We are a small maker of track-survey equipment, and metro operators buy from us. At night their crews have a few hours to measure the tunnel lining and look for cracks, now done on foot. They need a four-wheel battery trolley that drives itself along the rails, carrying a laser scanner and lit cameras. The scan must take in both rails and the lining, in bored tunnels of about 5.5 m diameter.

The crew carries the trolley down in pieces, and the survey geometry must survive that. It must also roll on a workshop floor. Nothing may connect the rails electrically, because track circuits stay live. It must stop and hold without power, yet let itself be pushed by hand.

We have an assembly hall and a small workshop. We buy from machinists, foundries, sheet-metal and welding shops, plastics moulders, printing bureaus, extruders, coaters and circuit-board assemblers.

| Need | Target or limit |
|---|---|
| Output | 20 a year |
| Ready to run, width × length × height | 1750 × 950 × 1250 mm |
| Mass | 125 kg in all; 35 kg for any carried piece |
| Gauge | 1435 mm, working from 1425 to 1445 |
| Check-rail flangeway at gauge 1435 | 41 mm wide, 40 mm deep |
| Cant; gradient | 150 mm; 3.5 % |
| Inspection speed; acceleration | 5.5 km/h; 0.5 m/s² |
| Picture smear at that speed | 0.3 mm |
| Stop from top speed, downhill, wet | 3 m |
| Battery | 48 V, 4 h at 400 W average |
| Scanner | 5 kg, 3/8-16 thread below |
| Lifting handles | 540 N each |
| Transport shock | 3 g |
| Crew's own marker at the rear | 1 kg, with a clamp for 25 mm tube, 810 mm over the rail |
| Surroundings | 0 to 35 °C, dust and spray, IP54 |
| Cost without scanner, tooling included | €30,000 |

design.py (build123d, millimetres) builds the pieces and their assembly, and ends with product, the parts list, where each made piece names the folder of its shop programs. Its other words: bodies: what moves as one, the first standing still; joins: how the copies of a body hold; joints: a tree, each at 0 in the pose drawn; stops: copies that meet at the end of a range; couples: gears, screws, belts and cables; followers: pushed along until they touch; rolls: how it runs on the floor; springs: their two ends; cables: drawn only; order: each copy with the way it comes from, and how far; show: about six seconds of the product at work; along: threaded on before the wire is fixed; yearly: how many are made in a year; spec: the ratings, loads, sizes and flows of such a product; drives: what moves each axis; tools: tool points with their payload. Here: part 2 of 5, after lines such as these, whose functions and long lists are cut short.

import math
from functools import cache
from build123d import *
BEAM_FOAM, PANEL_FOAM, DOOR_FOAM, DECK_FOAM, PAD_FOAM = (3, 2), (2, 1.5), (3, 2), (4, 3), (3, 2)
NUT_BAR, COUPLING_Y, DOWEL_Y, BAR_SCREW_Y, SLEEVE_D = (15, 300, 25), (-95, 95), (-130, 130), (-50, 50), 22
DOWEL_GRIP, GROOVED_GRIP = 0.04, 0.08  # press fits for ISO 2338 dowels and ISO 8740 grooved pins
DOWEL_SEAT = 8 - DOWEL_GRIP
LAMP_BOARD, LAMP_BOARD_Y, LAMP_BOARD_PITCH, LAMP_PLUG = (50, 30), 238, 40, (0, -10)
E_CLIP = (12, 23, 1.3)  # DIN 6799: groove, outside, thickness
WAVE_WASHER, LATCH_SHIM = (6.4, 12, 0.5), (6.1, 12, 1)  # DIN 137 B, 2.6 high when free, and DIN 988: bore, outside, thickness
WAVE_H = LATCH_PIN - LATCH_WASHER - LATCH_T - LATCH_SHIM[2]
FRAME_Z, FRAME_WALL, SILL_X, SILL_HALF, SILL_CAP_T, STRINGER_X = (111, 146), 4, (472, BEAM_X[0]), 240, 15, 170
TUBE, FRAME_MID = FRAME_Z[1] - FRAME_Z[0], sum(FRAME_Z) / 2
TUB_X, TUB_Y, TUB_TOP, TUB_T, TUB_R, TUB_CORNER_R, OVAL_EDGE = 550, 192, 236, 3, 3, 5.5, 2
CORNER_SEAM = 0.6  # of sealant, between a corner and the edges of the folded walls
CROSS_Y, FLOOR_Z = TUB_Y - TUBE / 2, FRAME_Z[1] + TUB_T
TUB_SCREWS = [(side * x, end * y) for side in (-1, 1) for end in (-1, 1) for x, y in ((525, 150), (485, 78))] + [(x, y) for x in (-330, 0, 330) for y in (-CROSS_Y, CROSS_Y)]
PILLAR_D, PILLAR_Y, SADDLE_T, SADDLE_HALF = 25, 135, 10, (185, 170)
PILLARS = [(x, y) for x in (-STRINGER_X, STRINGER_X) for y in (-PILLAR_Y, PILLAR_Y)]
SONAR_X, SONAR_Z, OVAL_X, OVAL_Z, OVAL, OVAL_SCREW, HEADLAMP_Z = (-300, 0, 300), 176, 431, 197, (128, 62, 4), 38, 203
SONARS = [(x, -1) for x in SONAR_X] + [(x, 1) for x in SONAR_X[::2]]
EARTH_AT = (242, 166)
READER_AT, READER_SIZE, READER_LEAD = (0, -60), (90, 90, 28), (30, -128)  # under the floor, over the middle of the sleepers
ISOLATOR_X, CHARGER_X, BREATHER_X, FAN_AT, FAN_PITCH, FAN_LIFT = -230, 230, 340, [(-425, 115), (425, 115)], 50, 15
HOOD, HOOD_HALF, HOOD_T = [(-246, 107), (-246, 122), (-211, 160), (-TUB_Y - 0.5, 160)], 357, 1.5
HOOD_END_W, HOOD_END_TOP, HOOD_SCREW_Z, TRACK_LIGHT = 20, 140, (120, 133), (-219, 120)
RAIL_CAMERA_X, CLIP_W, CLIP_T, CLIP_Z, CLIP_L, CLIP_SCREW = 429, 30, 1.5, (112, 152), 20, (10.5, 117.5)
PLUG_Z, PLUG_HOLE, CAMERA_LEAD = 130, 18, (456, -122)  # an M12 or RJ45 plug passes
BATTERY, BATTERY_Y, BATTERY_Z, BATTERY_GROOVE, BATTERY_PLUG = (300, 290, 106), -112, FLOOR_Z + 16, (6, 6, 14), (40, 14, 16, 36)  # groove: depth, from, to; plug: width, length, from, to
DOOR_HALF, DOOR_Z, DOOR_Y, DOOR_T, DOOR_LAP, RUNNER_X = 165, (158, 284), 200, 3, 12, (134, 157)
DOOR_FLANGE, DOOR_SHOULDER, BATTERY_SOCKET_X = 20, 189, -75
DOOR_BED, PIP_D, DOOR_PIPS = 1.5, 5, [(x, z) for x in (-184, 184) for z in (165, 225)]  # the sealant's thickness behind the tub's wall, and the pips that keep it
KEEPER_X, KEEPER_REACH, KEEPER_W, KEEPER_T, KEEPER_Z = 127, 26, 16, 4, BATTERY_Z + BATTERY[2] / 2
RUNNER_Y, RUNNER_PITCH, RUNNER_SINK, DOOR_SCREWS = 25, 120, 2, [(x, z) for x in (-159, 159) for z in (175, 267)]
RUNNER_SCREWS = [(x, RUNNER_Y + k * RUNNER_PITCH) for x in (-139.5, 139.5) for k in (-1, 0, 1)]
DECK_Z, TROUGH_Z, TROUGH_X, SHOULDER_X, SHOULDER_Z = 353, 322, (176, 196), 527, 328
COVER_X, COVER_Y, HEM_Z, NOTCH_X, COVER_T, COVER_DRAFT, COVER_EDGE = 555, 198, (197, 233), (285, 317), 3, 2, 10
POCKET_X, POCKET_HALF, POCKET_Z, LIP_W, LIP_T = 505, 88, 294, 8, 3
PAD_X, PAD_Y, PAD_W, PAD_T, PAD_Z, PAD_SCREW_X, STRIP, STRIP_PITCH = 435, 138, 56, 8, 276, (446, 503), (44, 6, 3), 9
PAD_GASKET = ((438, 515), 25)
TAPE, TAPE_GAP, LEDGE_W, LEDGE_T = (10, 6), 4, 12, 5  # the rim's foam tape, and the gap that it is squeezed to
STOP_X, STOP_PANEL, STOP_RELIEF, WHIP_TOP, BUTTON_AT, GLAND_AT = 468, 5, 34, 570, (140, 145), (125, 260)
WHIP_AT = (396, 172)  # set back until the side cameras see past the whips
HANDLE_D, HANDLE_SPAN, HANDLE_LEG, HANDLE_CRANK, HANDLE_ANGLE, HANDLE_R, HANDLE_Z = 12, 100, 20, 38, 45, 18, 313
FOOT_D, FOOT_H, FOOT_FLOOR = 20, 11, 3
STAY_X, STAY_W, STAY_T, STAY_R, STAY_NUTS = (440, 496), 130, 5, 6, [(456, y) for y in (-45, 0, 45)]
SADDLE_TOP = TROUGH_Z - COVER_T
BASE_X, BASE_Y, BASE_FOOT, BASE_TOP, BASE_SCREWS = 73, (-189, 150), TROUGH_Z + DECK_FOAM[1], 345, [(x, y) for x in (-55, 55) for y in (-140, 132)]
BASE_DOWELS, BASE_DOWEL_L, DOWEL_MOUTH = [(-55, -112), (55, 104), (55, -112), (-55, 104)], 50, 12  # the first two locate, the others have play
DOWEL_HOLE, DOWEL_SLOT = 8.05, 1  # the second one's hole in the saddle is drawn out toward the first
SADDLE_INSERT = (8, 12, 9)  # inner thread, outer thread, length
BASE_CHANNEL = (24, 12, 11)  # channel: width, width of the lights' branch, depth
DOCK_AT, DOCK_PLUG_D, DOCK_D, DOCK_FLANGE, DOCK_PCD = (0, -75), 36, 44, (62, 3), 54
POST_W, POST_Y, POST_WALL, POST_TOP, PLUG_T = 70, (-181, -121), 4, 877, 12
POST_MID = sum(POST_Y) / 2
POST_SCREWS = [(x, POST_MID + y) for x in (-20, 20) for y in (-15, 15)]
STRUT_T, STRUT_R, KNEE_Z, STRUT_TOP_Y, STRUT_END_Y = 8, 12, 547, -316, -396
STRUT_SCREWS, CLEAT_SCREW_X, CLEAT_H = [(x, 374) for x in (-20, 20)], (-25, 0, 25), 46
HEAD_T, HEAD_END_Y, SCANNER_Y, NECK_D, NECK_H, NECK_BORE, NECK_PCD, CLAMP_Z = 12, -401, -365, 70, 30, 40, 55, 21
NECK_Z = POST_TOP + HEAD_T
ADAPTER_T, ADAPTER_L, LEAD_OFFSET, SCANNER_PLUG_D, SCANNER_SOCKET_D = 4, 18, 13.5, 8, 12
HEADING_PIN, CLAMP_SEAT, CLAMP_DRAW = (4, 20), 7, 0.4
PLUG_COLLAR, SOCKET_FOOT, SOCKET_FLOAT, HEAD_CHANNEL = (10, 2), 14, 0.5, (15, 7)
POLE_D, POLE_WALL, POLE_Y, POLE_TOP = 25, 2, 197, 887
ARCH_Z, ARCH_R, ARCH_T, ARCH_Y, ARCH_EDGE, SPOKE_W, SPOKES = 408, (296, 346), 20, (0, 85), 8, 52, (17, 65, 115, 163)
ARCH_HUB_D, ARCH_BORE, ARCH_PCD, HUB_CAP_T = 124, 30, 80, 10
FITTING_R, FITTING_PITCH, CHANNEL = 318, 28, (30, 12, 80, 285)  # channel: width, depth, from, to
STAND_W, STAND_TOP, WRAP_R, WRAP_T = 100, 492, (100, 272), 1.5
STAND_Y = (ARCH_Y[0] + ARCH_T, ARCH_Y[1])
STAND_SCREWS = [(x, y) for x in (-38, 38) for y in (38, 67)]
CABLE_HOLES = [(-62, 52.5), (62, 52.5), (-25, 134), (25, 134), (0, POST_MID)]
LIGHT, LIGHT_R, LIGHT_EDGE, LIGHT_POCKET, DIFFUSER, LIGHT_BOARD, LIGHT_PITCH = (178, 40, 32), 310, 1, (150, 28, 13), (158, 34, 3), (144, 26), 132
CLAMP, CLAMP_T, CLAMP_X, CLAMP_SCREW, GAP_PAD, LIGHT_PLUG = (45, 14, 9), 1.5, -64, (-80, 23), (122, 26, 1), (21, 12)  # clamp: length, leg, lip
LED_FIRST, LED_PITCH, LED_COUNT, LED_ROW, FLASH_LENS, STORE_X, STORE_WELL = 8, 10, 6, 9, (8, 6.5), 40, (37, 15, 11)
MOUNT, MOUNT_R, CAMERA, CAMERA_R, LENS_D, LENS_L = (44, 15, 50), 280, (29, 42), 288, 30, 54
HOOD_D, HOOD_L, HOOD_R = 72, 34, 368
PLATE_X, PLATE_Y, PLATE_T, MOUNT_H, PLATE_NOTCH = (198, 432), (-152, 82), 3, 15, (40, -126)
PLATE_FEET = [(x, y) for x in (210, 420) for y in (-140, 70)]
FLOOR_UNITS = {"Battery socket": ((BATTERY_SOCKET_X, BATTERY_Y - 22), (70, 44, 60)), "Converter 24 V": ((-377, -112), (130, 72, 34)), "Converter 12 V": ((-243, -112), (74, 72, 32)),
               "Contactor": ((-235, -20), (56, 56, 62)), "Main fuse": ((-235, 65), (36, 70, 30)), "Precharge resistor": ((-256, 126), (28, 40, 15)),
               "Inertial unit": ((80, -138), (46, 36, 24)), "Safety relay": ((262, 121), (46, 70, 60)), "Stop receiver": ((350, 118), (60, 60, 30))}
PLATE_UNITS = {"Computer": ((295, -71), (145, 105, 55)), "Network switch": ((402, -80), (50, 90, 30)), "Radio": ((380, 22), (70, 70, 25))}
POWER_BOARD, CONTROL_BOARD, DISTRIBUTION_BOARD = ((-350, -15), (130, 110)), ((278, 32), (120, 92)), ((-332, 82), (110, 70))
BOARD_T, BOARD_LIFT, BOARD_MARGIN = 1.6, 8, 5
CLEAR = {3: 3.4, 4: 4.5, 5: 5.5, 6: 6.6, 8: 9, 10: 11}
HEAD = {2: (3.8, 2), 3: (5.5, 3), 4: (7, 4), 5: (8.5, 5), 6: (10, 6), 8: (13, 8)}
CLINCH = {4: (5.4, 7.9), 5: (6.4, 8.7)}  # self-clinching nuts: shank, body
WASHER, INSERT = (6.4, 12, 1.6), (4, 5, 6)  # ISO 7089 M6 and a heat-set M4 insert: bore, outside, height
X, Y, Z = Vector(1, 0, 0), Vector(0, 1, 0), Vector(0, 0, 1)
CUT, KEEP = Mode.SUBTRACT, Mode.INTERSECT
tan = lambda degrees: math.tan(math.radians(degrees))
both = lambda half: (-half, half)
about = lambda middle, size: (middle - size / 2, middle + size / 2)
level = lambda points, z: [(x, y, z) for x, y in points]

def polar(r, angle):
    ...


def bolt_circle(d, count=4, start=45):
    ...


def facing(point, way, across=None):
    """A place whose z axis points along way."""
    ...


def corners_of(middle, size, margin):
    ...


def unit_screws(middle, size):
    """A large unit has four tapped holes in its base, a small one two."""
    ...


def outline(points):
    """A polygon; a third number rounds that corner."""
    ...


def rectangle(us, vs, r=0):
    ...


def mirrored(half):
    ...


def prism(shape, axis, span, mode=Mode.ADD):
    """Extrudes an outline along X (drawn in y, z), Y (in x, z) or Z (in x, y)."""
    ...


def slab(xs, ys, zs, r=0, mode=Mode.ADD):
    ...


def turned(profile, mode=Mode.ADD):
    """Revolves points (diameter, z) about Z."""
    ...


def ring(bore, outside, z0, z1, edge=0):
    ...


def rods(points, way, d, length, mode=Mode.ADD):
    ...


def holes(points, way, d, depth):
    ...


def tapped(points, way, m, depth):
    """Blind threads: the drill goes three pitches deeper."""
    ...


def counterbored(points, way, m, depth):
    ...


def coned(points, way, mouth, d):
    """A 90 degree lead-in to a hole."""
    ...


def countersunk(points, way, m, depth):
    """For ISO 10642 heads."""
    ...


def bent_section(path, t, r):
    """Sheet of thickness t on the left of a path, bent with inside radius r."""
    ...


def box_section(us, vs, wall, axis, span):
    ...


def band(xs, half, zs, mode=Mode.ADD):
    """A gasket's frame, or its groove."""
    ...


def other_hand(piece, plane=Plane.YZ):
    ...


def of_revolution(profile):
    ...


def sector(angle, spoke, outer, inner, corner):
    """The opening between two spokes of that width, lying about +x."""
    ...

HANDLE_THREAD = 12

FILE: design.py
def make_handle():
    out, up = polar(HANDLE_CRANK, 90 - HANDLE_ANGLE)
    leg = [(0, 0), (0, HANDLE_LEG), (out, HANDLE_LEG + up)]
    with BuildPart() as part:
        with BuildLine() as path:
            FilletPolyline(*[(x, -HANDLE_SPAN / 2, z) for x, z in leg], *[(x, HANDLE_SPAN / 2, z) for x, z in leg[::-1]], radius=HANDLE_R)
        with BuildSketch(Plane((0, -HANDLE_SPAN / 2, 0))):
            Circle(HANDLE_D / 2)
        sweep(path=path.line)
        tapped([(0, y, 0) for y in both(HANDLE_SPAN / 2)], Z, 6, HANDLE_THREAD)
    return part.part


def make_handle_foot():
    """Takes the rod's end in a socket, and spreads its moment: 33 MPa on the panel with 540 N on the handle."""
    return of_revolution([(CLEAR[6], 0), (FOOT_D, 0), (FOOT_D, FOOT_H - 2), (FOOT_D - 4, FOOT_H), (HANDLE_D + 0.1, FOOT_H), (HANDLE_D + 0.1, FOOT_FLOOR), (CLEAR[6], FOOT_FLOOR)])


def bare_board(size, screws):
    with BuildPart() as part:
        slab(both(size[0] / 2), both(size[1] / 2), (0, BOARD_T))
        holes(level(screws, 0), Z, 3.2, BOARD_T)
    return part.part


LAMP_HOLES, LIGHT_HOLES = [(x, 0) for x in both(LAMP_BOARD_PITCH / 2)], [(x, 0) for x in both(LIGHT_PITCH / 2)]
POWER_HOLES, CONTROL_HOLES, DISTRIBUTION_HOLES = ([(i * (x / 2 - BOARD_MARGIN), j * (y / 2 - BOARD_MARGIN)) for i in (-1, 0, 1) for j in (-1, 1)]
                                                  for at, (x, y) in (POWER_BOARD, CONTROL_BOARD, DISTRIBUTION_BOARD))


def make_lamp_board():
    return bare_board(LAMP_BOARD, LAMP_HOLES)


def make_light_board():
    return bare_board(LIGHT_BOARD, LIGHT_HOLES)


def make_power_board():
    return bare_board(POWER_BOARD[1], POWER_HOLES)


def make_control_board():
    return bare_board(CONTROL_BOARD[1], CONTROL_HOLES)


def make_distribution_board():
    return bare_board(DISTRIBUTION_BOARD[1], DISTRIBUTION_HOLES)


# Frame and chassis

def make_sill():
    (x0, x1), top = SILL_X, FRAME_Z[1]
    with BuildPart() as part:
        box_section(SILL_X, FRAME_Z, FRAME_WALL, "Y", both(SILL_HALF))
        holes([(x1, y, FRAME_MID) for y in COUPLING_Y], -X, CLEAR[10], FRAME_WALL)
        holes([(x1, y, FRAME_MID) for y in DOWEL_Y], -X, 8.1, FRAME_WALL)
        holes([(x0, y, FRAME_MID) for y in COUPLING_Y], X, SLEEVE_D + 0.5, FRAME_WALL)
        holes([(x, y, top) for x, y in TUB_SCREWS if x > x0], -Z, 4, FRAME_WALL)
    return part.part


def make_coupling_sleeve():
    """Leads a bolt through the sill, so that a socket reaches its head under the tub; 22 mm of slack frees the beam, and the bolt stays in the sleeve."""
    return of_revolution(ring(CLEAR[10], SLEEVE_D, 0, SILL_X[1] - SILL_X[0] - FRAME_WALL + 1))


def make_sill_cap():
    """The sill's rounded nose, bedded in sealant; y is up."""
    half, bore = (SILL_X[1] - SILL_X[0]) / 2 - 0.2, [size / 2 - FRAME_WALL - 0.2 for size in (SILL_X[1] - SILL_X[0], TUBE)]
    with BuildPart() as part:
        prism([(-TUBE / 2, 0), (TUBE / 2, 0), (TUBE / 2, SILL_CAP_T, 12), (-TUBE / 2, SILL_CAP_T, 3)], "X", both(half))
        fillet([e for e in part.edges() if abs(e.center().X) > half - 0.1 and e.bounding_box().min.Z > 1], 2)
        slab(both(bore[0]), both(bore[1]), (-8, 0), 0.5)
        chamfer(part.edges().group_by(Axis.Z)[0], 0.4)
        slab(both(bore[0] - 2.5), both(bore[1] - 2.5), (-8, SILL_CAP_T - 6), 2, CUT)
    return part.part


HOOD_END_X = HOOD_HALF + HOOD_END_W / 2
HOOD_SCREWS = [(x, z) for x in both(HOOD_END_X) for z in HOOD_SCREW_Z]
CLIP_SCREWS = [(x + dx, CLIP_SCREW[1]) for x in both(RAIL_CAMERA_X) for dx in both(CLIP_SCREW[0])]
LIGHT_LEAD = (-HOOD_HALF + 40, 129)
LIGHT_FLOOR_LEAD, FLOOR_LEADS = (LIGHT_LEAD[0], 2 - CROSS_Y), [(x, CAMERA_LEAD[1]) for x in both(CAMERA_LEAD[0])] + [READER_LEAD]


def cross_tube():
    box_section(both(TUBE / 2), FRAME_Z, FRAME_WALL, "X", both(SILL_X[0]))
    holes([(x, 0, FRAME_Z[1]) for x, y in TUB_SCREWS if y == CROSS_Y], -Z, 4, FRAME_WALL)
    holes([(0, 0, FRAME_Z[0])], Z, 4.5, FRAME_WALL)  # vent and drain


def make_rear_tube():
    with BuildPart() as part:
        cross_tube()
    return part.part


def make_front_tube():
    with BuildPart() as part:
        cross_tube()
        holes([(x, -TUBE / 2, z) for x, z in HOOD_SCREWS + CLIP_SCREWS], Y, 4, FRAME_WALL)
        holes([(x, -TUBE / 2, PLUG_Z) for x in both(RAIL_CAMERA_X)], Y, PLUG_HOLE, TUBE)
        holes([(LIGHT_LEAD[0], -TUBE / 2, LIGHT_LEAD[1])], Y, 8, FRAME_WALL)
        holes([(LIGHT_FLOOR_LEAD[0], LIGHT_FLOOR_LEAD[1] + CROSS_Y, FRAME_Z[1])], -Z, 12, FRAME_WALL)
    return part.part


def make_stringer():
    with BuildPart() as part:
        box_section(both(TUBE / 2), FRAME_Z, FRAME_WALL, "Y", both(TUB_Y - TUBE))
        holes([(0, y, FRAME_Z[1]) for y in both(PILLAR_Y)], -Z, CLEAR[8], FRAME_WALL)
        holes([(0, y, FRAME_Z[0]) for y in both(PILLAR_Y)], Z, 16, FRAME_WALL)
    return part.part


def on_board(board, points):
    return [(board[0][0] + x, board[0][1] + y) for x, y in points]


FLOOR_SCREWS = [p for unit in FLOOR_UNITS.values() for p in unit_screws(*unit)]
READER_SCREWS = unit_screws(READER_AT, READER_SIZE)
FAN_SCREWS = [p for at in FAN_AT for p in corners_of(at, (FAN_PITCH, FAN_PITCH), 0)[::3]]
STAY_SCREWS = [(side * x, y) for side in (-1, 1) for x, y in STAY_NUTS]
OVAL_SCREWS = [(x + dx, OVAL_Z) for x in both(OVAL_X) for dx in both(OVAL_SCREW)]
REAR_FITTINGS, FITTING_Z = (ISOLATOR_X, CHARGER_X), SONAR_Z + 3
TUB_RELIEF, TUB_NOTCH = TUB_R + 2 * TUB_T, (DOOR_HALF + 0.3, DOOR_Z[0] - 0.3)


def make_chassis_tub():
    """The bay has no vents: its 110 W go out through this tub and the cover, at about 8 W/K with the fans stirring, 14 K."""
    z0, wall = FRAME_Z[1], lambda end, points: [(x, end * TUB_Y, z) for x, z in points]
    with BuildPart() as part:
        prism(bent_section([(-TUB_Y, TUB_TOP), (-TUB_Y, z0), (TUB_Y, z0), (TUB_Y, TUB_TOP)], TUB_T, TUB_R), "X", both(TUB_X - TUB_RELIEF))
        prism(bent_section([(-TUB_X, TUB_TOP), (-TUB_X, z0), (TUB_X, z0), (TUB_X, TUB_TOP)], TUB_T, TUB_R), "Y", both(TUB_Y - TUB_RELIEF))
        slab(both(TUB_NOTCH[0]), (0, TUB_Y), (TUB_NOTCH[1], TUB_TOP), mode=CUT)
        for end in (-1, 1):
            holes(wall(end, [(x, SONAR_Z) for x, side in SONARS if side == end] + [(x, HEADLAMP_Z) for x in both(OVAL_X)]), -end * Y, 18.3, TUB_T)
            holes(wall(end, OVAL_SCREWS), -end * Y, CLINCH[4][0], TUB_T)
        holes(wall(1, [(x, FITTING_Z) for x in REAR_FITTINGS]), -Y, 22.3, TUB_T)
        holes(wall(1, [(BREATHER_X, FITTING_Z)]), -Y, 12.3, TUB_T)
        holes(wall(-1, [EARTH_AT]), Y, 4, TUB_T)
        for points, d in ((STAY_SCREWS, CLEAR[5]), (PILLARS, CLEAR[8]), (TUB_SCREWS + FLOOR_SCREWS + READER_SCREWS + PLATE_FEET, CLEAR[4]), (FAN_SCREWS, CLINCH[4][0]), (RUNNER_SCREWS, 4),
                          (on_board(POWER_BOARD, POWER_HOLES) + on_board(DISTRIBUTION_BOARD, DISTRIBUTION_HOLES), 3), ([LIGHT_FLOOR_LEAD], 12), (FLOOR_LEADS, PLUG_HOLE)):
            holes(level(points, z0), Z, d, TUB_T)
    return part.part


def make_tub_corner():
    """Fills the gap between two folded walls, bedded in sealant; its origin is the tub's outer corner."""
    gap, inside, lap = CORNER_SEAM - TUB_RELIEF, -TUB_T - 0.1, -TUB_RELIEF - 6
    with BuildPart() as part:
        prism([(gap, gap), (0, gap), (0, 0, TUB_CORNER_R), (gap, 0)], "Z", (FRAME_Z[1], TUB_TOP))
        prism([(inside, lap), (inside, inside), (lap, inside), (lap, inside - 3), (inside - 3, lap)], "Z", (FLOOR_Z + TUB_R, TUB_TOP))
    return part.part


def door_hump(grow, foot):
    """The door frame's shoulders, which carry the tub's rim on over the door; seen from behind, and grown outward."""
    lean, top = (DOOR_SHOULDER - DOOR_HALF) / (DOOR_Z[1] - TUB_TOP), DOOR_Z[1] + grow
    return mirrored([(DOOR_HALF + (DOOR_Z[1] - z) * lean + grow * math.hypot(1, lean), z) for z in (foot, top)])


BATTERY_BACK = BATTERY_Y + BATTERY[1]


def make_door_frame():
    """Stands in the tub's notch, in a bed of elastic sealant that is thick enough for the nylon to grow and shrink on the aluminium"""
    half, back, lap = BATTERY[0] / 2, TUB_Y - DOOR_LAP, TUB_Y - TUB_T - DOOR_BED
    with BuildPart() as part:
        slab(both(DOOR_HALF), (back, DOOR_Y), DOOR_Z)
        slab(both(DOOR_SHOULDER), (back, lap), (FLOOR_Z + TUB_R + 0.5, TUB_TOP))
        rods([(x, lap, z) for x, z in DOOR_PIPS], Y, PIP_D, DOOR_BED - 0.1)
        prism(door_hump(0, TUB_TOP), "Y", (back, TUB_Y - 1))
        slab(both(half + 3), (0, DOOR_Y), (BATTERY_Z, BATTERY_Z + BATTERY[2] + 3), mode=CUT)
        chamfer([e for e in part.edges().group_by(Axis.Y)[-1] if abs(e.center().X) < half + 4 and DOOR_Z[0] + 1 < e.center().Z < DOOR_Z[1] - 1], 1)
        holes([(x, DOOR_Y, z) for x, z in DOOR_SCREWS], -Y, INSERT[1], 2 * INSERT[2])
        face, (low, high), reach = BATTERY_BACK + KEEPER_T + 0.2, about(KEEPER_Z, KEEPER_W), KEEPER_REACH + KEEPER_W / 2 + 1
        prism([(back, low), (face, low), (face, high), (face + 2, KEEPER_Z + reach), (back, KEEPER_Z + reach)], "X", both(KEEPER_X + reach), CUT)  # the slope draws the battery home
    return part.part


def make_battery_runner():
    """The battery slides on it, and its tongue holds the battery down; both ends have a lead-in, so one shape serves both sides"""
    side, end, (deep, low, high) = BATTERY[0] / 2 + 0.4, RUNNER_Y - BATTERY_Y, BATTERY_GROOVE
    tongue, under, top = side - deep + 0.6, BATTERY_Z + low + 0.4, BATTERY_Z + high - 0.4
    screws = [(x, y - RUNNER_Y) for x, y in RUNNER_SCREWS if x > 0]
    with BuildPart() as part:
        prism([(RUNNER_X[0], FLOOR_Z), (RUNNER_X[1], FLOOR_Z), (RUNNER_X[1], top), (tongue, top), (tongue, under), (side, under), (side, BATTERY_Z), (RUNNER_X[0], BATTERY_Z)], "Y", both(end))
        for way in both(1):
            prism([(tongue - 1, way * (end - 30)), (side + 3, way * end), (tongue - 1, way * end)], "Z", (BATTERY_Z, top), CUT)
            prism([(way * (end - 8), BATTERY_Z), (way * end, BATTERY_Z - 1.5), (way * end, BATTERY_Z)], "X", (RUNNER_X[0], side), CUT)
        countersunk(level(screws, BATTERY_Z - RUNNER_SINK), -Z, 4, BATTERY_Z - FLOOR_Z)
        holes(level(screws, BATTERY_Z), -Z, 9, RUNNER_SINK)
    return part.part


def make_battery_keeper():
    """A turn-button on the battery's back. It drops behind the door frame's jamb and its thumb screw clamps it: 53 MPa when the battery pulls with 3 g"""
    with BuildPart() as part:
        with BuildSketch():
            SlotCenterPoint((KEEPER_REACH / 2, 0), (KEEPER_REACH, 0), KEEPER_W)
        extrude(amount=KEEPER_T)
        holes([(0, 0, 0)], Z, 5.2, KEEPER_T)
    return part.part


DOOR_BACK = DOOR_Y + DOOR_FOAM[1]
DOOR_PATH = [(DOOR_BACK + y, z) for z, ys in ((DOOR_Z[1] + 2 * DOOR_T, (DOOR_FLANGE, 0)), (DOOR_Z[0] - 2 * DOOR_T, (0, DOOR_FLANGE))) for y in ys]


def make_battery_door():
    """Its folded edges keep it straight to 0.15 mm on the gasket. Four thumb screws free it; the main fuse is then at hand beside the battery's runner"""
    with BuildPart() as part:
        prism(bent_section(DOOR_PATH, DOOR_T, DOOR_T), "X", both(DOOR_HALF))
        holes([(x, DOOR_BACK, z) for x, z in DOOR_SCREWS], Y, CLEAR[4], DOOR_T)
    return part.part


def make_door_gasket():
    """A frame round the battery's opening"""
    with BuildPart() as part:
        slab(both(DOOR_HALF), DOOR_Z, (0, DOOR_FOAM[0]), 5)
        slab(both(BATTERY[0] / 2 + 3), (BATTERY_Z, BATTERY_Z + BATTERY[2] + 3), (0, DOOR_FOAM[0]), 2, CUT)
        holes(level(DOOR_SCREWS, 0), Z, CLEAR[4], DOOR_FOAM[0])
    return part.part


PILLAR_L, PILLAR_THREAD = SADDLE_TOP - SADDLE_T - FLOOR_Z, 18
DOCK_SCREWS = [(DOCK_AT[0] + x, DOCK_AT[1]) for x in both(DOCK_PCD / 2)]


def make_pillar():
    with BuildPart() as part:
        turned(ring(0, PILLAR_D, 0, PILLAR_L))
        tapped([(0, 0, 0)], Z, 8, PILLAR_THREAD)
        tapped([(0, 0, PILLAR_L)], -Z, 8, PILLAR_THREAD)
    return part.part


def make_saddle(slotted=True):
    """Carries the mast's base plate over the battery; a hole and a slot locate its dowels.
    The base screws are undone for every carry, so they go into steel inserts, set flush with high-strength threadlocker."""
    zs, ((x0, y0), (x1, y1)) = (SADDLE_TOP - SADDLE_T, SADDLE_TOP), BASE_DOWELS[:2]
    with BuildPart() as part:
        slab(both(SADDLE_HALF[0]), both(SADDLE_HALF[1]), zs, 15)
        for side in (-1, 1):
            slab(sorted((side * 85, side * 220)), both(108), zs, 20, CUT)
        slab(both(40), (-30, 100), zs, 20, CUT)
        countersunk(level(PILLARS, zs[1]), -Z, 8, SADDLE_T)
        holes(level(BASE_SCREWS, zs[1]), -Z, SADDLE_INSERT[1], SADDLE_T)
        for points, d in ((BASE_DOWELS[:2], DOWEL_HOLE), (BASE_DOWELS[2:], CLEAR[8])):
            holes(level(points, zs[1]), -Z, d, SADDLE_T)
            coned(level(points, zs[1]), -Z, DOWEL_MOUTH, d)
        if slotted:
            with BuildSketch(Plane.XY.offset(zs[0])):
                with Locations((x1, y1)):
                    SlotCenterToCenter(DOWEL_SLOT, DOWEL_HOLE, rotation=math.degrees(math.atan2(y1 - y0, x1 - x0)))
            extrude(amount=SADDLE_T, mode=CUT)
        holes(level(BUTTONS, zs[1]), -Z, 29, SADDLE_T)
        holes([(*DOCK_AT, zs[1])], -Z, DOCK_D + 1, SADDLE_T)
        holes(level(DOCK_SCREWS, zs[1]), -Z, 3, SADDLE_T)
    return part.part


def make_electronics_plate():
    with BuildPart() as part:
        slab(PLATE_X, PLATE_Y, (0, PLATE_T), 8)
        slab(about(SONAR_X[-1], PLATE_NOTCH[0]), (-TUB_Y, PLATE_NOTCH[1]), (0, PLATE_T), 8, CUT)
        holes(level(PLATE_FEET + [p for unit in PLATE_UNITS.values() for p in unit_screws(*unit)], 0), Z, CLEAR[4], PLATE_T)
        holes(level(on_board(CONTROL_BOARD, CONTROL_HOLES), 0), Z, 3, PLATE_T)
    return part.part


def make_lamp_plate():
    with BuildPart() as part:
        with BuildSketch():
            SlotOverall(OVAL[0], OVAL[1])
        extrude(amount=OVAL[2])
        chamfer(part.edges().group_by(Axis.Z)[-1], OVAL_EDGE)
        holes([(0, HEADLAMP_Z - OVAL_Z, 0)], Z, 18.3, OVAL[2])
        countersunk([(x, 0, OVAL[2]) for x in both(OVAL_SCREW)], -Z, 4, OVAL[2])
    return part.part


def make_track_light_hood():
    with BuildPart() as part:
        prism(bent_section(HOOD[::-1], HOOD_T, HOOD_T), "X", both(HOOD_HALF))
    return part.part


def make_hood_end_right():
    """Screwed to the front tube; its spigot carries the hood and the line light."""
    (front, foot), back = HOOD[0], -TUB_Y
    section = bent_section(HOOD[::-1], HOOD_T, HOOD_T)[len(HOOD):]
    with BuildPart() as part:
        prism([(front, foot, 2), (back, foot), (back, HOOD_END_TOP), (front + 16, HOOD_END_TOP, 16), (front, HOOD[1][1], 12)], "X", (HOOD_HALF, HOOD_HALF + HOOD_END_W))
        prism(section[:-1] + [(back, section[-1][1]), (back, foot)], "X", (HOOD_HALF - 12, HOOD_HALF + 0.5))
        holes([(HOOD_HALF - 12, *TRACK_LIGHT)], X, 20.4, 8)
        screws = [(x, back, z) for x, z in HOOD_SCREWS if x > 0]
        holes(screws, -Y, CLEAR[4], 12)
        holes([(x, y - 12, z) for x, y, z in screws], -Y, 8.5, 50)
    return part.part


def make_hood_end_left():
    return other_hand(make_hood_end_right())


CLIP_PATH = [(-TUB_Y, CLIP_Z[0]), (-TUB_Y, CLIP_Z[1]), (-TUB_Y - CLIP_L, CLIP_Z[1])]
CLIP_CAMERA = [(x, -TUB_Y - 14) for x in both(8)]


def make_camera_clip():
    with BuildPart() as part:
        prism(bent_section(CLIP_PATH, CLIP_T, CLIP_T), "X", both(CLIP_W / 2))
        holes([(x - RAIL_CAMERA_X, -TUB_Y, z) for x, z in CLIP_SCREWS if x > 0], -Y, CLEAR[4], CLIP_T)
        holes([(0, -TUB_Y, PLUG_Z)], -Y, PLUG_HOLE, CLIP_T)
        holes(level(CLIP_CAMERA, CLIP_Z[1]), -Z, CLEAR[3], CLIP_T)
    return part.part


# Top cover

skirt_x = lambda z: COVER_X - (z - HEM_Z[1]) * tan(COVER_DRAFT)
skirt_y = lambda z: COVER_Y - (z - HEM_Z[0]) * tan(COVER_DRAFT)
HEM = mirrored([(NOTCH_X[0], HEM_Z[0]), (NOTCH_X[1], HEM_Z[1]), (COVER_X + 20, HEM_Z[1])][::-1])


def cover_section(inset):
    """The cover from the front, with its skirts run on downward."""
    low = HEM_Z[0] - 40
    with BuildSketch(mode=Mode.PRIVATE) as shape:
        add(outline(mirrored([(TROUGH_X[0], TROUGH_Z, 6), (TROUGH_X[1], DECK_Z, 14), (SHOULDER_X, DECK_Z, 14), (skirt_x(SHOULDER_Z), SHOULDER_Z, 14), (skirt_x(low), low)])))
        if inset:
            offset(amount=-inset)
    return shape.sketch


@cache
def cover_form(inset):
    """The cover's outer body, or with inset its inner one."""
    low, high = HEM_Z[0] - 20, DECK_Z + 10
    with BuildPart(mode=Mode.PRIVATE) as part:
        prism(cover_section(inset), "Y", both(COVER_Y + 20))
        prism(mirrored([(skirt_y(low) - inset, low), (skirt_y(high) - inset, high)]), "X", both(COVER_X + 20), KEEP)
        ends = part.faces().sort_by(Axis.Y)
        fillet([e for face in (ends[0], ends[-1]) for e in face.edges() if e.center().Z > low + 1], COVER_EDGE - inset)
        with BuildPart(mode=Mode.PRIVATE) as pocket:
            with BuildSketch(Plane.XY.offset(POCKET_Z - inset)):
                with Locations((POCKET_X + 50, 0)):
                    RectangleRounded(100 + 2 * inset, 2 * (POCKET_HALF + inset), 14 + inset)
            extrude(amount=80, taper=-COVER_DRAFT)
            fillet(pocket.edges().group_by(Axis.Z)[0], 8 + inset)
        add([pocket.part, pocket.part.rotate(Axis.Z, 180)], mode=CUT)
        fillet(part.edges(Select.NEW), 6 - inset)
    return part.part


PAD_PLACES = {"Button pad": [Rot(0, 0, 180) * Pos(0, PAD_Y), Pos(0, PAD_Y)], "Corner pad": [Pos(0, -PAD_Y), Rot(0, 0, 180) * Pos(0, -PAD_Y)]}
PAD_SCREWS = [(side * x, y) for side in (-1, 1) for x in PAD_SCREW_X for y in both(PAD_Y)]
STOPS, WHIPS, BUTTONS = [(-STOP_X, -PAD_Y), (STOP_X, PAD_Y)], [(x, WHIP_AT[1]) for x in both(WHIP_AT[0])], [(x, BUTTON_AT[1]) for x in both(BUTTON_AT[0])]
skirt_way = lambda side: Vector(side, 0, tan(COVER_DRAFT)).normalized()
COVER_NOTCH, DOCK_HOLE = (DOOR_HALF + 1, DOOR_Z[1] + 1), DOCK_FLANGE[0] + 4
GLANDS = [Vector(side * skirt_x(GLAND_AT[1]), *GLAND_AT) for side in (-1, 1)]


def make_top_cover():
    with BuildPart() as part:
        add(cover_form(0))
        add(cover_form(COVER_T), mode=CUT)
        prism(HEM + [(-COVER_X - 20, 0), (COVER_X + 20, 0)], "Y", both(COVER_Y + 20), CUT)
        slab(both(COVER_NOTCH[0]), (TUB_Y - DOOR_LAP, DOOR_Y), (0, COVER_NOTCH[1]), mode=CUT)
        for points, z, d in ((PAD_SCREWS, DECK_Z, CLEAR[3]), (STOPS, DECK_Z, STOP_RELIEF), (WHIPS, DECK_Z, 8.4), (BUTTONS, TROUGH_Z, 18.3),
                             (BASE_SCREWS, TROUGH_Z, 18), (BASE_DOWELS, TROUGH_Z, DOWEL_MOUTH), ([DOCK_AT], TROUGH_Z, DOCK_HOLE)):
            holes(level(points, z), -Z, d, COVER_T)
        for side, gland in zip((-1, 1), GLANDS):
            holes([(side * (POCKET_X + 2), y, HANDLE_Z) for y in both(HANDLE_SPAN / 2)], -side * X, FOOT_D + 0.2, 9)
            holes([gland + skirt_way(side)], -skirt_way(side), 18.3, COVER_T + 2)
    return part.part

def lip_outline(start):
    """Half of the trimmed edge, from start outward."""
    end, slant = COVER_X - COVER_EDGE - 2, LIP_W * tan(24)
    lower = [(NOTCH_X[0], 0), (NOTCH_X[1], HEM_Z[1] - HEM_Z[0]), (end, HEM_Z[1] - HEM_Z[0])]
    return [(start, 0), *lower, *[(x - slant * (x < end), y + LIP_W) for x, y in lower[::-1]], (start, LIP_W)]


def make_cover_lip():
    """Stiffens the trimmed edge; flat, as it is cut."""
    with BuildPart() as part:
        prism(lip_outline(0), "Z", (0, LIP_T))
        mirror(about=Plane.YZ)
    return part.part


def make_rear_lip():
    """One each side of the battery door"""
    with BuildPart() as part:
        prism(lip_outline(COVER_NOTCH[0]), "Z", (0, LIP_T))
    return part.part


LEDGE_Z = TUB_TOP + TAPE_GAP
LEDGE_X, LEDGE_Y = (skirt(LEDGE_Z + LEDGE_T) - COVER_T for skirt in (skirt_x, skirt_y))


def rim_band(width, zs):
    """A band along the inside of the cover's skirt."""
    slab(both(LEDGE_X), both(LEDGE_Y), zs, COVER_EDGE - COVER_T)
    slab(both(LEDGE_X - width), both(LEDGE_Y - width), zs, 2, CUT)


def make_seal_ledge():
    """Half of the ledge that is solvent-welded into the cover, over the tub's rim; turned over, it is the other half"""
    zs = (LEDGE_Z, LEDGE_Z + LEDGE_T)
    with BuildPart() as part:
        rim_band(LEDGE_W, zs)
        slab((-COVER_X, 0.1), both(COVER_Y), zs, mode=CUT)
        slab((0, door_hump(TAPE_GAP + LIP_W, LEDGE_Z)[0][0] + 0.3), (0, COVER_Y), zs, mode=CUT)
    return part.part


def make_door_ledge():
    """Carries the ledge on over the battery door; flat, as it is cut"""
    with BuildPart() as part:
        prism(door_hump(TAPE_GAP + LIP_W, LEDGE_Z), "Z", (0, LEDGE_W))
        prism(door_hump(TAPE_GAP, 0), "Z", (0, LEDGE_W), CUT)
    return part.part


def make_cover_seal():
    """Foam tape under the ledges, at its free thickness. It comes straight down on the tub's rim and the door frame's shoulders, which squeeze it by a third"""
    foot, rear = LEDGE_Z - TAPE[1], (skirt_y(DOOR_Z[1]) - COVER_T - TAPE[0], LEDGE_Y)
    with BuildPart() as part:
        rim_band(TAPE[0], (foot, LEDGE_Z))
        prism(door_hump(TAPE_GAP, foot), "Y", rear)
        prism(door_hump(TAPE_GAP - TAPE[1], 0), "Y", (0, COVER_Y), CUT)
        add(cover_form(COVER_T), mode=KEEP)
    return part.part


def strip_places():
    """Side by side on a pad's slanted face."""
    a, b = Vector(SHOULDER_X, 0, DECK_Z), Vector(skirt_x(SHOULDER_Z), 0, SHOULDER_Z)
    way = (b - a).cross(Y).normalized()
    return [facing((a + b) / 2 + way * (PAD_T - 2), way, Y) * Pos(0, across) for across in both(STRIP_PITCH / 2)]


def make_corner_pad():
    with BuildPart() as part:
        prism(cover_section(-PAD_T), "Y", both(PAD_W / 2 + 1))
        slab((PAD_X, COVER_X + 40), both(PAD_W / 2), (PAD_Z, DECK_Z + 20), 10, KEEP)
        fillet([e for e in part.edges() if e.bounding_box().max.Z > PAD_Z + 1 and e.bounding_box().size.Y < PAD_W - 1 and (e.center().Z > DECK_Z + 7 or e.center().X > SHOULDER_X)], 2.5)
        prism(cover_section(0), "Y", both(PAD_W), CUT)
        with Locations(*strip_places()):
            Box(STRIP[0] + 0.4, STRIP[1] + 0.4, STRIP[2], align=(Align.CENTER, Align.CENTER, Align.MIN), mode=CUT)
        holes([(x, 0, DECK_Z) for x in PAD_SCREW_X], Z, 2.2, PAD_T - 1)
        band(*PAD_GASKET, (DECK_Z, DECK_Z + PAD_FOAM[1]), CUT)
    return part.part


def make_pad_gasket():
    """In the groove under a pad, round the holes that its screws and the stop button have in the cover"""
    with BuildPart() as part:
        band(*PAD_GASKET, (DECK_Z + PAD_FOAM[1] - PAD_FOAM[0], DECK_Z + PAD_FOAM[1]))
    return part.part


def make_button_pad():
    with BuildPart() as part:
        add(make_corner_pad())
        holes([(STOP_X, 0, DECK_Z)], Z, 22.6, PAD_T)
        holes([(STOP_X, 0, DECK_Z)], Z, STOP_RELIEF, PAD_T - STOP_PANEL)  # the button takes panels of 5 mm at most
    return part.part


def make_amber_strip():
    with BuildPart() as part:
        slab(both(STRIP[0] / 2), both(STRIP[1] / 2), (0, STRIP[2]), 2)
    return part.part


STAY_PATH = [(STAY_X[0], FLOOR_Z), (STAY_X[1], FLOOR_Z), (STAY_X[1], DECK_Z - COVER_T), (STAY_X[0] + 16, DECK_Z - COVER_T)]


def make_handle_stay():
    """Bonded under the deck; leads the handle's pull down to the chassis."""
    with BuildPart() as part:
        prism(bent_section(STAY_PATH, STAY_T, STAY_R), "Y", both(STAY_W / 2))
        holes([(STAY_X[1], y, HANDLE_Z) for y in both(HANDLE_SPAN / 2)], -X, CLEAR[6], STAY_T)
        holes(level(STAY_NUTS, FLOOR_Z), Z, CLINCH[5][0], STAY_T)
    return part.part


# Mast

def make_base_plate():
    """Stands on four spacers, clear of the cover. Every lead of the mast runs in its underside to one plug, so that it lifts straight off.
    Four dowels reach 12 mm past that plug: they are through the saddle before it meets its socket, and they are the feet on which the mast is set down."""
    (y0, y1), tongue, height, (wide, narrow, deep) = BASE_Y, POLE_D / 2 + 9, BASE_TOP - BASE_FOOT, BASE_CHANNEL
    channel = (BASE_FOOT, BASE_FOOT + deep)
    with BuildPart() as part:
        prism(mirrored([(BASE_X, y0, 4), (BASE_X, y1, 8), (tongue, y1, 12), (tongue, POLE_Y + tongue + 4, 8)]), "Z", (BASE_FOOT, BASE_TOP))
        (light_x, light_y), (camera_x, camera_y) = CABLE_HOLES[1:4:2]
        slab(both(wide / 2), (POST_MID - 12, camera_y), channel, 9, CUT)
        slab(both(light_x), about(light_y, narrow), channel, mode=CUT)
        for x in both(light_x):
            slab(about(x - math.copysign(2.5, x), 20), about(light_y, 18), channel, 6, CUT)
        slab(both(camera_x + 9), (camera_y - 24, camera_y + 9), channel, 6, CUT)
        holes([(*DOCK_AT, BASE_FOOT)], Z, DOCK_D, deep)
        holes(level(BASE_SCREWS, BASE_TOP), -Z, CLEAR[8], height)
        holes(level(BASE_DOWELS, BASE_TOP), -Z, DOWEL_SEAT, height)
        holes(level(CABLE_HOLES, BASE_TOP), -Z, 14, height - deep)
        tapped(level(DOCK_SCREWS, BASE_FOOT), Z, 3, 9)
        counterbored(level(POST_SCREWS, BASE_FOOT), Z, 6, height)
        counterbored(level(STAND_SCREWS, BASE_FOOT), Z, 8, height)
        holes([(0, POLE_Y, BASE_TOP)], -Z, POLE_D + 0.5, height - 3)
        holes([(0, POLE_Y + tongue + 4, BASE_TOP - 10)], -Y, 6, tongue + 4)
    return part.part


def make_deck_gasket():
    """Seals the base plate to the cover, and takes up the scatter of the formed sheet's thickness. It grips the four spacers while the mast is off"""
    with BuildPart() as part:
        slab(both(BASE_X - 0.5), (BASE_Y[0] + 8, BASE_Y[1] - 0.5), (TROUGH_Z, TROUGH_Z + DECK_FOAM[0]), 6)
        for points, d in ((BASE_SCREWS, 15.5), (BASE_DOWELS, 9), ([DOCK_AT], DOCK_HOLE)):
            holes(level(points, TROUGH_Z), Z, d, DECK_FOAM[0])
    return part.part


def make_mast_post():
    with BuildPart() as part:
        box_section(both(POST_W / 2), POST_Y, POST_WALL, "Z", (BASE_TOP, POST_TOP))
        holes([(x, POST_Y[0], z) for x, z in STRUT_SCREWS], Y, 4, POST_WALL)
    return part.part


def make_post_plug():
    with BuildPart() as part:
        slab(both(POST_W / 2 - POST_WALL - 0.15), both((POST_Y[1] - POST_Y[0]) / 2 - POST_WALL - 0.15), (0, PLUG_T), 2)
        holes([(0, 0, 0)], Z, 24, PLUG_T)
        holes([(x, y - POST_MID, 0) for x, y in POST_SCREWS], Z, 6, PLUG_T)
    return part.part


STRUT_PATH = [(POST_Y[0], BASE_TOP + 0.5), (POST_Y[0], KNEE_Z), (STRUT_TOP_Y, POST_TOP), (STRUT_END_Y, POST_TOP)]
NECK_SCREWS = [(x, SCANNER_Y + y) for x, y in bolt_circle(NECK_PCD)]
STRUT_SLOPE = (POST_Y[0] - STRUT_TOP_Y) / (POST_TOP - KNEE_Z)
CLEATS = [Pos(0, POST_Y[0], KNEE_Z), Pos(0, STRUT_TOP_Y + CLEAT_H * STRUT_SLOPE, POST_TOP - CLEAT_H)]
CLEAT_TOE, CLEAT_NOSE = 8, CLEAT_H - 3
CLEAT_SECTION = [(0, CLEAT_TOE), (0, CLEAT_H), (-CLEAT_NOSE * STRUT_SLOPE, CLEAT_H), (-CLEAT_NOSE * STRUT_SLOPE, CLEAT_NOSE), (-CLEAT_TOE * STRUT_SLOPE, CLEAT_TOE)]
CLEAT_WAY = Vector(0, 1, STRUT_SLOPE).normalized()
CLEAT_HOLES = [Vector(x, -CLEAT_H * STRUT_SLOPE / 2, CLEAT_H / 2) for x in CLEAT_SCREW_X]
CLEAT_SCREWS = [cleat.position + p - CLEAT_WAY * STRUT_T for cleat in CLEATS for p in CLEAT_HOLES]


def make_strut_cleat():
    """A wedge that takes the strut's screws: one is welded to the post, one under the head."""
    with BuildPart() as part:
        prism(CLEAT_SECTION, "X", both(POST_W / 2 - 3))
        holes(CLEAT_HOLES, CLEAT_WAY, 4, CLEAT_H / 2)
    return part.part


def make_mast_strut():
    with BuildPart() as part:
        prism(bent_section(STRUT_PATH, STRUT_T, STRUT_R), "X", both(POST_W / 2))
        countersunk([(x, POST_Y[0] - STRUT_T, z) for x, z in STRUT_SCREWS], Y, 4, STRUT_T)
        countersunk(CLEAT_SCREWS, CLEAT_WAY, 4, STRUT_T)
        holes(level(NECK_SCREWS, POST_TOP), -Z, CLEAR[5], STRUT_T)
    return part.part


def make_mast_head():
    with BuildPart() as part:
        slab(both(POST_W / 2), (HEAD_END_Y, POST_Y[1]), (POST_TOP, NECK_Z), 3)
        slab(both(HEAD_CHANNEL[0] / 2), (SCANNER_Y + LEAD_OFFSET - 9, POST_MID + 10), (POST_TOP, POST_TOP + HEAD_CHANNEL[1]), 5, CUT)  # way for the scanner's leads
        holes([(0, SCANNER_Y + LEAD_OFFSET, NECK_Z)], -Z, SCANNER_SOCKET_D + 2 * SOCKET_FLOAT, HEAD_T)
        holes(level(NECK_SCREWS, NECK_Z), -Z, CLEAR[5], HEAD_T)
        countersunk(level(POST_SCREWS, NECK_Z), -Z, 6, HEAD_T)
    return part.part


HEADING_AT = (0, -NECK_PCD / 2)
NECK_PROFILE = [(NECK_BORE, 0), (NECK_D - 1, 0), (NECK_D, 0.5), (NECK_D, NECK_H - 0.5), (NECK_D - 1, NECK_H), (NECK_BORE + 2, NECK_H), (NECK_BORE, NECK_H - 1)]


def make_neck():
    with BuildPart() as part:
        turned(NECK_PROFILE)
        tapped(level(bolt_circle(NECK_PCD), 0), Z, 5, 12)
        holes([(NECK_D / 2, 0, CLAMP_Z)], -X, 6, NECK_D / 2)
        holes([(*HEADING_AT, NECK_H)], -Z, HEADING_PIN[0] + 0.05, HEADING_PIN[1] - 5)
        coned([(*HEADING_AT, NECK_H)], -Z, HEADING_PIN[0] + 1, HEADING_PIN[0] + 0.05)
    return part.part


ADAPTER_D = NECK_BORE - 0.06
ADAPTER_PROFILE = [(10, -ADAPTER_L), (NECK_BORE - 2, -ADAPTER_L), (ADAPTER_D, 1 - ADAPTER_L), (ADAPTER_D, 0), (NECK_D, 0), (NECK_D, ADAPTER_T - 0.5), (NECK_D - 1, ADAPTER_T), (10, ADAPTER_T)]


def make_scanner_adapter():
    """Stays on the scanner's 3/8-16 tripod thread. The clamp screw's cone bears low in its seat, and draws the flange down.
    The spigot enters the neck by 18 mm, the dowel that clocks it by 13, the plug its socket by 7.5: off heading, the dowel rides on the neck and holds the plug 5.5 clear."""
    seat = (ADAPTER_D / 2, 0, CLAMP_Z - NECK_H + CLAMP_DRAW)
    with BuildPart() as part:
        turned(ADAPTER_PROFILE)
        holes([(0, LEAD_OFFSET, ADAPTER_T)], -Z, SCANNER_PLUG_D + 0.1, ADAPTER_T + ADAPTER_L)
        holes([(0, LEAD_OFFSET, ADAPTER_T)], -Z, PLUG_COLLAR[0] + 0.2, PLUG_COLLAR[1])
        holes([(*HEADING_AT, 0)], Z, HEADING_PIN[0] - DOWEL_GRIP / 2, ADAPTER_T)
        holes([seat], -X, 2, 5)
        coned([seat], -X, CLAMP_SEAT, 2)
    return part.part


POLE_FOOT = BASE_FOOT + 3


def make_pole():
    return of_revolution(ring(POLE_D - 2 * POLE_WALL, POLE_D, 0, POLE_TOP - POLE_FOOT))


# Arches

def along_spoke(angle, r, across=0):
    (x, y), (u, v) = polar(r, angle), polar(across, angle - 90)
    return x + u, y + v


def make_arch():
    """Flat, as it is milled: the rounded front is up, the cable channels are underneath."""
    with BuildPart() as part:
        with BuildSketch() as face:
            Circle(ARCH_R[1])
            end = [along_spoke(SPOKES[0], r, SPOKE_W / 2) for r in (0, 2 * ARCH_R[1])]
            add(outline(mirrored(end + [(end[1][0], 2 * ARCH_R[1])])), mode=KEEP)
            Circle(ARCH_HUB_D / 2)
            for side in (-1, 1):
                for r in (ARCH_HUB_D / 2, ARCH_R[1]):
                    x, y = along_spoke(SPOKES[0], math.sqrt(r**2 - (SPOKE_W / 2) ** 2), SPOKE_W / 2)
                    fillet(face.vertices().sort_by_distance((side * x, y, 0))[0], ARCH_EDGE + 1)
            for a, b in zip(SPOKES, SPOKES[1:]):
                add(sector(b - a, SPOKE_W, ARCH_R[0], 0, ARCH_EDGE + 1).rotate(Axis.Z, (a + b) / 2), mode=CUT)
        extrude(amount=ARCH_T)
        fillet(part.edges().group_by(Axis.Z)[-1], ARCH_EDGE)
        for angle in SPOKES:
            prism(outline(rectangle(CHANNEL[2:], both(CHANNEL[0] / 2), 9)).rotate(Axis.Z, angle), "Z", (0, CHANNEL[1]), CUT)
            prism(outline(rectangle((CHANNEL[3] - 20, FITTING_R + 6), both(6), 5.5)).rotate(Axis.Z, angle), "Z", (0, CHANNEL[1]), CUT)
            holes([(*along_spoke(angle, FITTING_R), 0)], Z, 10, ARCH_T)
            holes([(*along_spoke(angle, FITTING_R, t), 0) for t in both(FITTING_PITCH / 2)], Z, CLEAR[4], ARCH_T)
        holes([(0, 0, 0)], Z, ARCH_BORE, ARCH_T)
        holes(level(bolt_circle(ARCH_PCD), 0), Z, CLEAR[6], ARCH_T)
    return part.part


def make_spoke_wrap():
    """Cloth tape round a spoke that lies along x; it keeps the leads in their channel, and they come out between its turns."""
    section = lambda t: [(-SPOKE_W / 2 - t, -t, t), (SPOKE_W / 2 + t, -t, t), (SPOKE_W / 2 + t, ARCH_T + t, ARCH_EDGE + t), (-SPOKE_W / 2 - t, ARCH_T + t, ARCH_EDGE + t)]
    with BuildPart() as part:
        prism(section(WRAP_T), "X", WRAP_R)
        prism(section(0), "X", WRAP_R, CUT)
        for rs in ((WRAP_R[0] - 9, 144), (198, 220)):
            slab(rs, both(8), (-WRAP_T, 0), 4, CUT)
    return part.part


HUB_CAP_PROFILE = [(0, -ARCH_T - 5), (ARCH_BORE - 2, -ARCH_T - 5), (ARCH_BORE - 0.1, -ARCH_T - 4), (ARCH_BORE - 0.1, 0), (ARCH_HUB_D, 0), (ARCH_HUB_D, HUB_CAP_T - 2), (ARCH_HUB_D - 4, HUB_CAP_T), (0, HUB_CAP_T)]


def make_hub_cap():
    """Its spigot centres an arch on the stand."""
    with BuildPart() as part:
        turned(HUB_CAP_PROFILE)
        counterbored(level(bolt_circle(ARCH_PCD), HUB_CAP_T), -Z, 6, HUB_CAP_T)
    return part.part


def make_arch_stand():
    with BuildPart() as part:
        prism(mirrored([(STAND_W / 2, BASE_TOP), (STAND_W / 2, STAND_TOP, 6)]), "Y", STAND_Y)
        holes([(0, STAND_Y[0], ARCH_Z)], Y, ARCH_BORE, STAND_Y[1] - STAND_Y[0])
        for y, way in zip(STAND_Y, (Y, -Y)):
            tapped([(x, y, ARCH_Z + z) for x, z in bolt_circle(ARCH_PCD)], way, 6, 16)
        tapped(level(STAND_SCREWS, BASE_TOP), Z, 8, 18)
    return part.part


def make_light_housing():
    """z points away from the hub; the face at y = 0 lies on the arch."""
    (length, width, height), middle = LIGHT, -LIGHT[1] / 2
    floor = height - LIGHT_POCKET[2]
    with BuildPart() as part:
        slab(both(length / 2), (-width, 0), (0, height), 2)
        chamfer(part.edges().group_by(Axis.Z)[-1], LIGHT_EDGE)
        slab(both(DIFFUSER[0] / 2 + 0.3), about(middle, DIFFUSER[1] + 0.6), (height - DIFFUSER[2], height), 4.3, CUT)
        slab(both(LIGHT_POCKET[0] / 2), about(middle, LIGHT_POCKET[1]), (floor, height), 3.3, CUT)
        tapped([(x, middle, floor) for x, y in LIGHT_HOLES], -Z, 3, 8)
        tapped([(CLAMP_SCREW[0], -width, CLAMP_SCREW[1])], Y, 3, 8)
        tapped([(x, 0, FITTING_R - LIGHT_R) for x in both(FITTING_PITCH / 2)], -Y, 4, 12)
        holes([(0, 0, FITTING_R - LIGHT_R)], -Y, 10, width / 2)
        slab(both(LIGHT_PLUG[0] / 2), about(middle, LIGHT_PLUG[1]), (2, floor), 4.3, CUT)
        for x in both(STORE_X):  # for the flash capacitors
            slab(about(x, STORE_WELL[0]), about(middle, STORE_WELL[1]), (floor - STORE_WELL[2], floor), 3.3, CUT)
    return part.part


def make_diffuser():
    """Lightly frosted; bonded into its recess all round with clear sealant."""
    with BuildPart() as part:
        slab(both(DIFFUSER[0] / 2), both(DIFFUSER[1] / 2), (0, DIFFUSER[2]), 4)
    return part.part


CLAMP_PATH = [(-LIGHT[1], LIGHT[2] - CLAMP[1]), (-LIGHT[1], LIGHT[2]), (CLAMP[2] - LIGHT[1], LIGHT[2])]


def make_diffuser_clamp():
    """On the side of a light bar, at one end; its lip lies over the diffuser."""
    with BuildPart() as part:
        prism(bent_section(CLAMP_PATH, CLAMP_T, CLAMP_T), "X", both(CLAMP[0] / 2))
        holes([(CLAMP_SCREW[0] - CLAMP_X, -LIGHT[1], CLAMP_SCREW[1])], -Y, CLEAR[3], CLAMP_T)
    return part.part


CAMERA_SCREWS = [(x, 14) for x in both(10)]


def make_camera_mount():
    with BuildPart() as part:
        prism(rectangle(both(MOUNT[0] / 2), (0, MOUNT[2]), 4), "Y", (0, MOUNT[1]))
        tapped([(x, 0, FITTING_R - MOUNT_R) for x in both(FITTING_PITCH / 2)], Y, 4, 11)
        counterbored([(x, 0, z) for x, z in CAMERA_SCREWS], Y, 3, MOUNT[1])
    return part.part


LENS_TIP = CAMERA_R + CAMERA[1] + LENS_L - HOOD_R
LENS_HOOD_PROFILE = [(LENS_D + 0.1, 0), (LENS_D + 4, 0), (LENS_D + 4, LENS_TIP - 1), (HOOD_D, HOOD_L - 3), (HOOD_D, HOOD_L), (HOOD_D - 4, HOOD_L), (LENS_D + 0.1, LENS_TIP + 1.5)]


def make_lens_hood():
    return of_revolution(LENS_HOOD_PROFILE)


# Bought parts, to their catalogue sizes; balls, teeth, windings and contacts are left out

def socket(z, across, depth):
    with BuildSketch(Plane.XY.offset(z), mode=Mode.PRIVATE) as hexagon:
        RegularPolygon(across / 2, 6, major_radius=False)
    extrude(hexagon.sketch, amount=-depth, mode=CUT)


@cache
def make_screw(name):
    """ISO 4762, ISO 4017, ISO 7380, ISO 10642, ISO 4026 or a pan-head tapping screw; the shank points down."""
    kind, size = name.split()
    m, length = (float(v) for v in size.lstrip("M").split("x"))
    shank = [(0, -length), (0.8 * m, -length), (m, 0.1 * m - length)]
    if kind == "ISO4017":
        with BuildPart() as part:
            with BuildSketch():
                RegularPolygon(0.8 * m, 6, major_radius=False)
            extrude(amount=0.64 * m)
            turned([(0, 0), (1.6 * m, 0), (1.85 * m, 0.1 * m), (1.85 * m, 0.54 * m), (1.6 * m, 0.64 * m), (0, 0.64 * m)], KEEP)
            turned(shank + [(m, 0), (0, 0)])
        return part.part
    if kind == "ISO4762":
        d, k = HEAD[m]
        head, key = [(m, 0), (d, 0), (d, 0.9 * k), (d - 0.2 * k, k), (0, k)], 0.8 * m
    elif kind == "ISO10642":
        head, key = [(m, -0.62 * m), (2.24 * m, 0), (0, 0)], 0.62 * m
    elif kind == "ISO4026":
        head, key = [(m, 0), (0, 0)], 0.5 * m
    elif kind == "TAPPING":
        shank = [(0, -length), (0.2 * m, -length), (m, 0.8 * m - length)]
        head, key = [(m, 0), (1.89 * m, 0), (1.89 * m, 0.48 * m), (1.3 * m, 0.83 * m), (0, 0.83 * m)], 0.5 * m
    else:
        head, key = [(m, 0), (1.9 * m, 0), (1.9 * m, 0.1 * m), (1.5 * m, 0.4 * m), (0.9 * m, 0.55 * m), (0, 0.55 * m)], 0.62 * m
    with BuildPart() as part:
        turned(shank + head)
        socket(head[-1][1], key, 0.35 * m)
    return part.part


def make_shoulder_screw(d, length, m, thread, head):
    with BuildPart() as part:
        turned([(0, -thread), (m, -thread), (m, 0), (d, 0), (d, length), (head[0], length), (head[0], length + head[1]), (0, length + head[1])])
        socket(length + head[1], d / 2, 2.4)
    return part.part


def make_thumb_screw(m, length, head, height):
    """Drawn without its knurl"""
    return of_revolution([(0, -length), (0.8 * m, -length), (m, 0.1 * m - length), (m, 0), (head / 2, 0), (head / 2, 0.6 * height), (head, 0.6 * height), (head, height - 0.4), (head - 0.8, height), (0, height)])


def make_pin(d, length):
    return of_revolution(ring(0, d, 0, length, d / 10))


def make_e_clip():
    groove, outside, t = E_CLIP
    with BuildPart() as part:
        turned(ring(groove, outside, 0, t))
        slab((0, outside), both(0.42 * groove), (0, t), mode=CUT)
    return part.part


def make_ring(bore, outside, width):
    return of_revolution(ring(bore, outside, 0, width))


def make_wave_washer():
    """At its working height, which the shim over it is chosen to give."""
    (bore, outside, t), angles = WAVE_WASHER, range(0, 360, 10)
    rims = [Edge.make_spline([(*polar(d / 2, a), (WAVE_H - t) * (1 + math.cos(math.radians(3 * a))) / 2) for a in angles], periodic=True) for d in (bore, outside)]
    with BuildPart() as part:
        extrude(Face.make_surface_from_curves(*rims), amount=t, dir=Z)
    return part.part
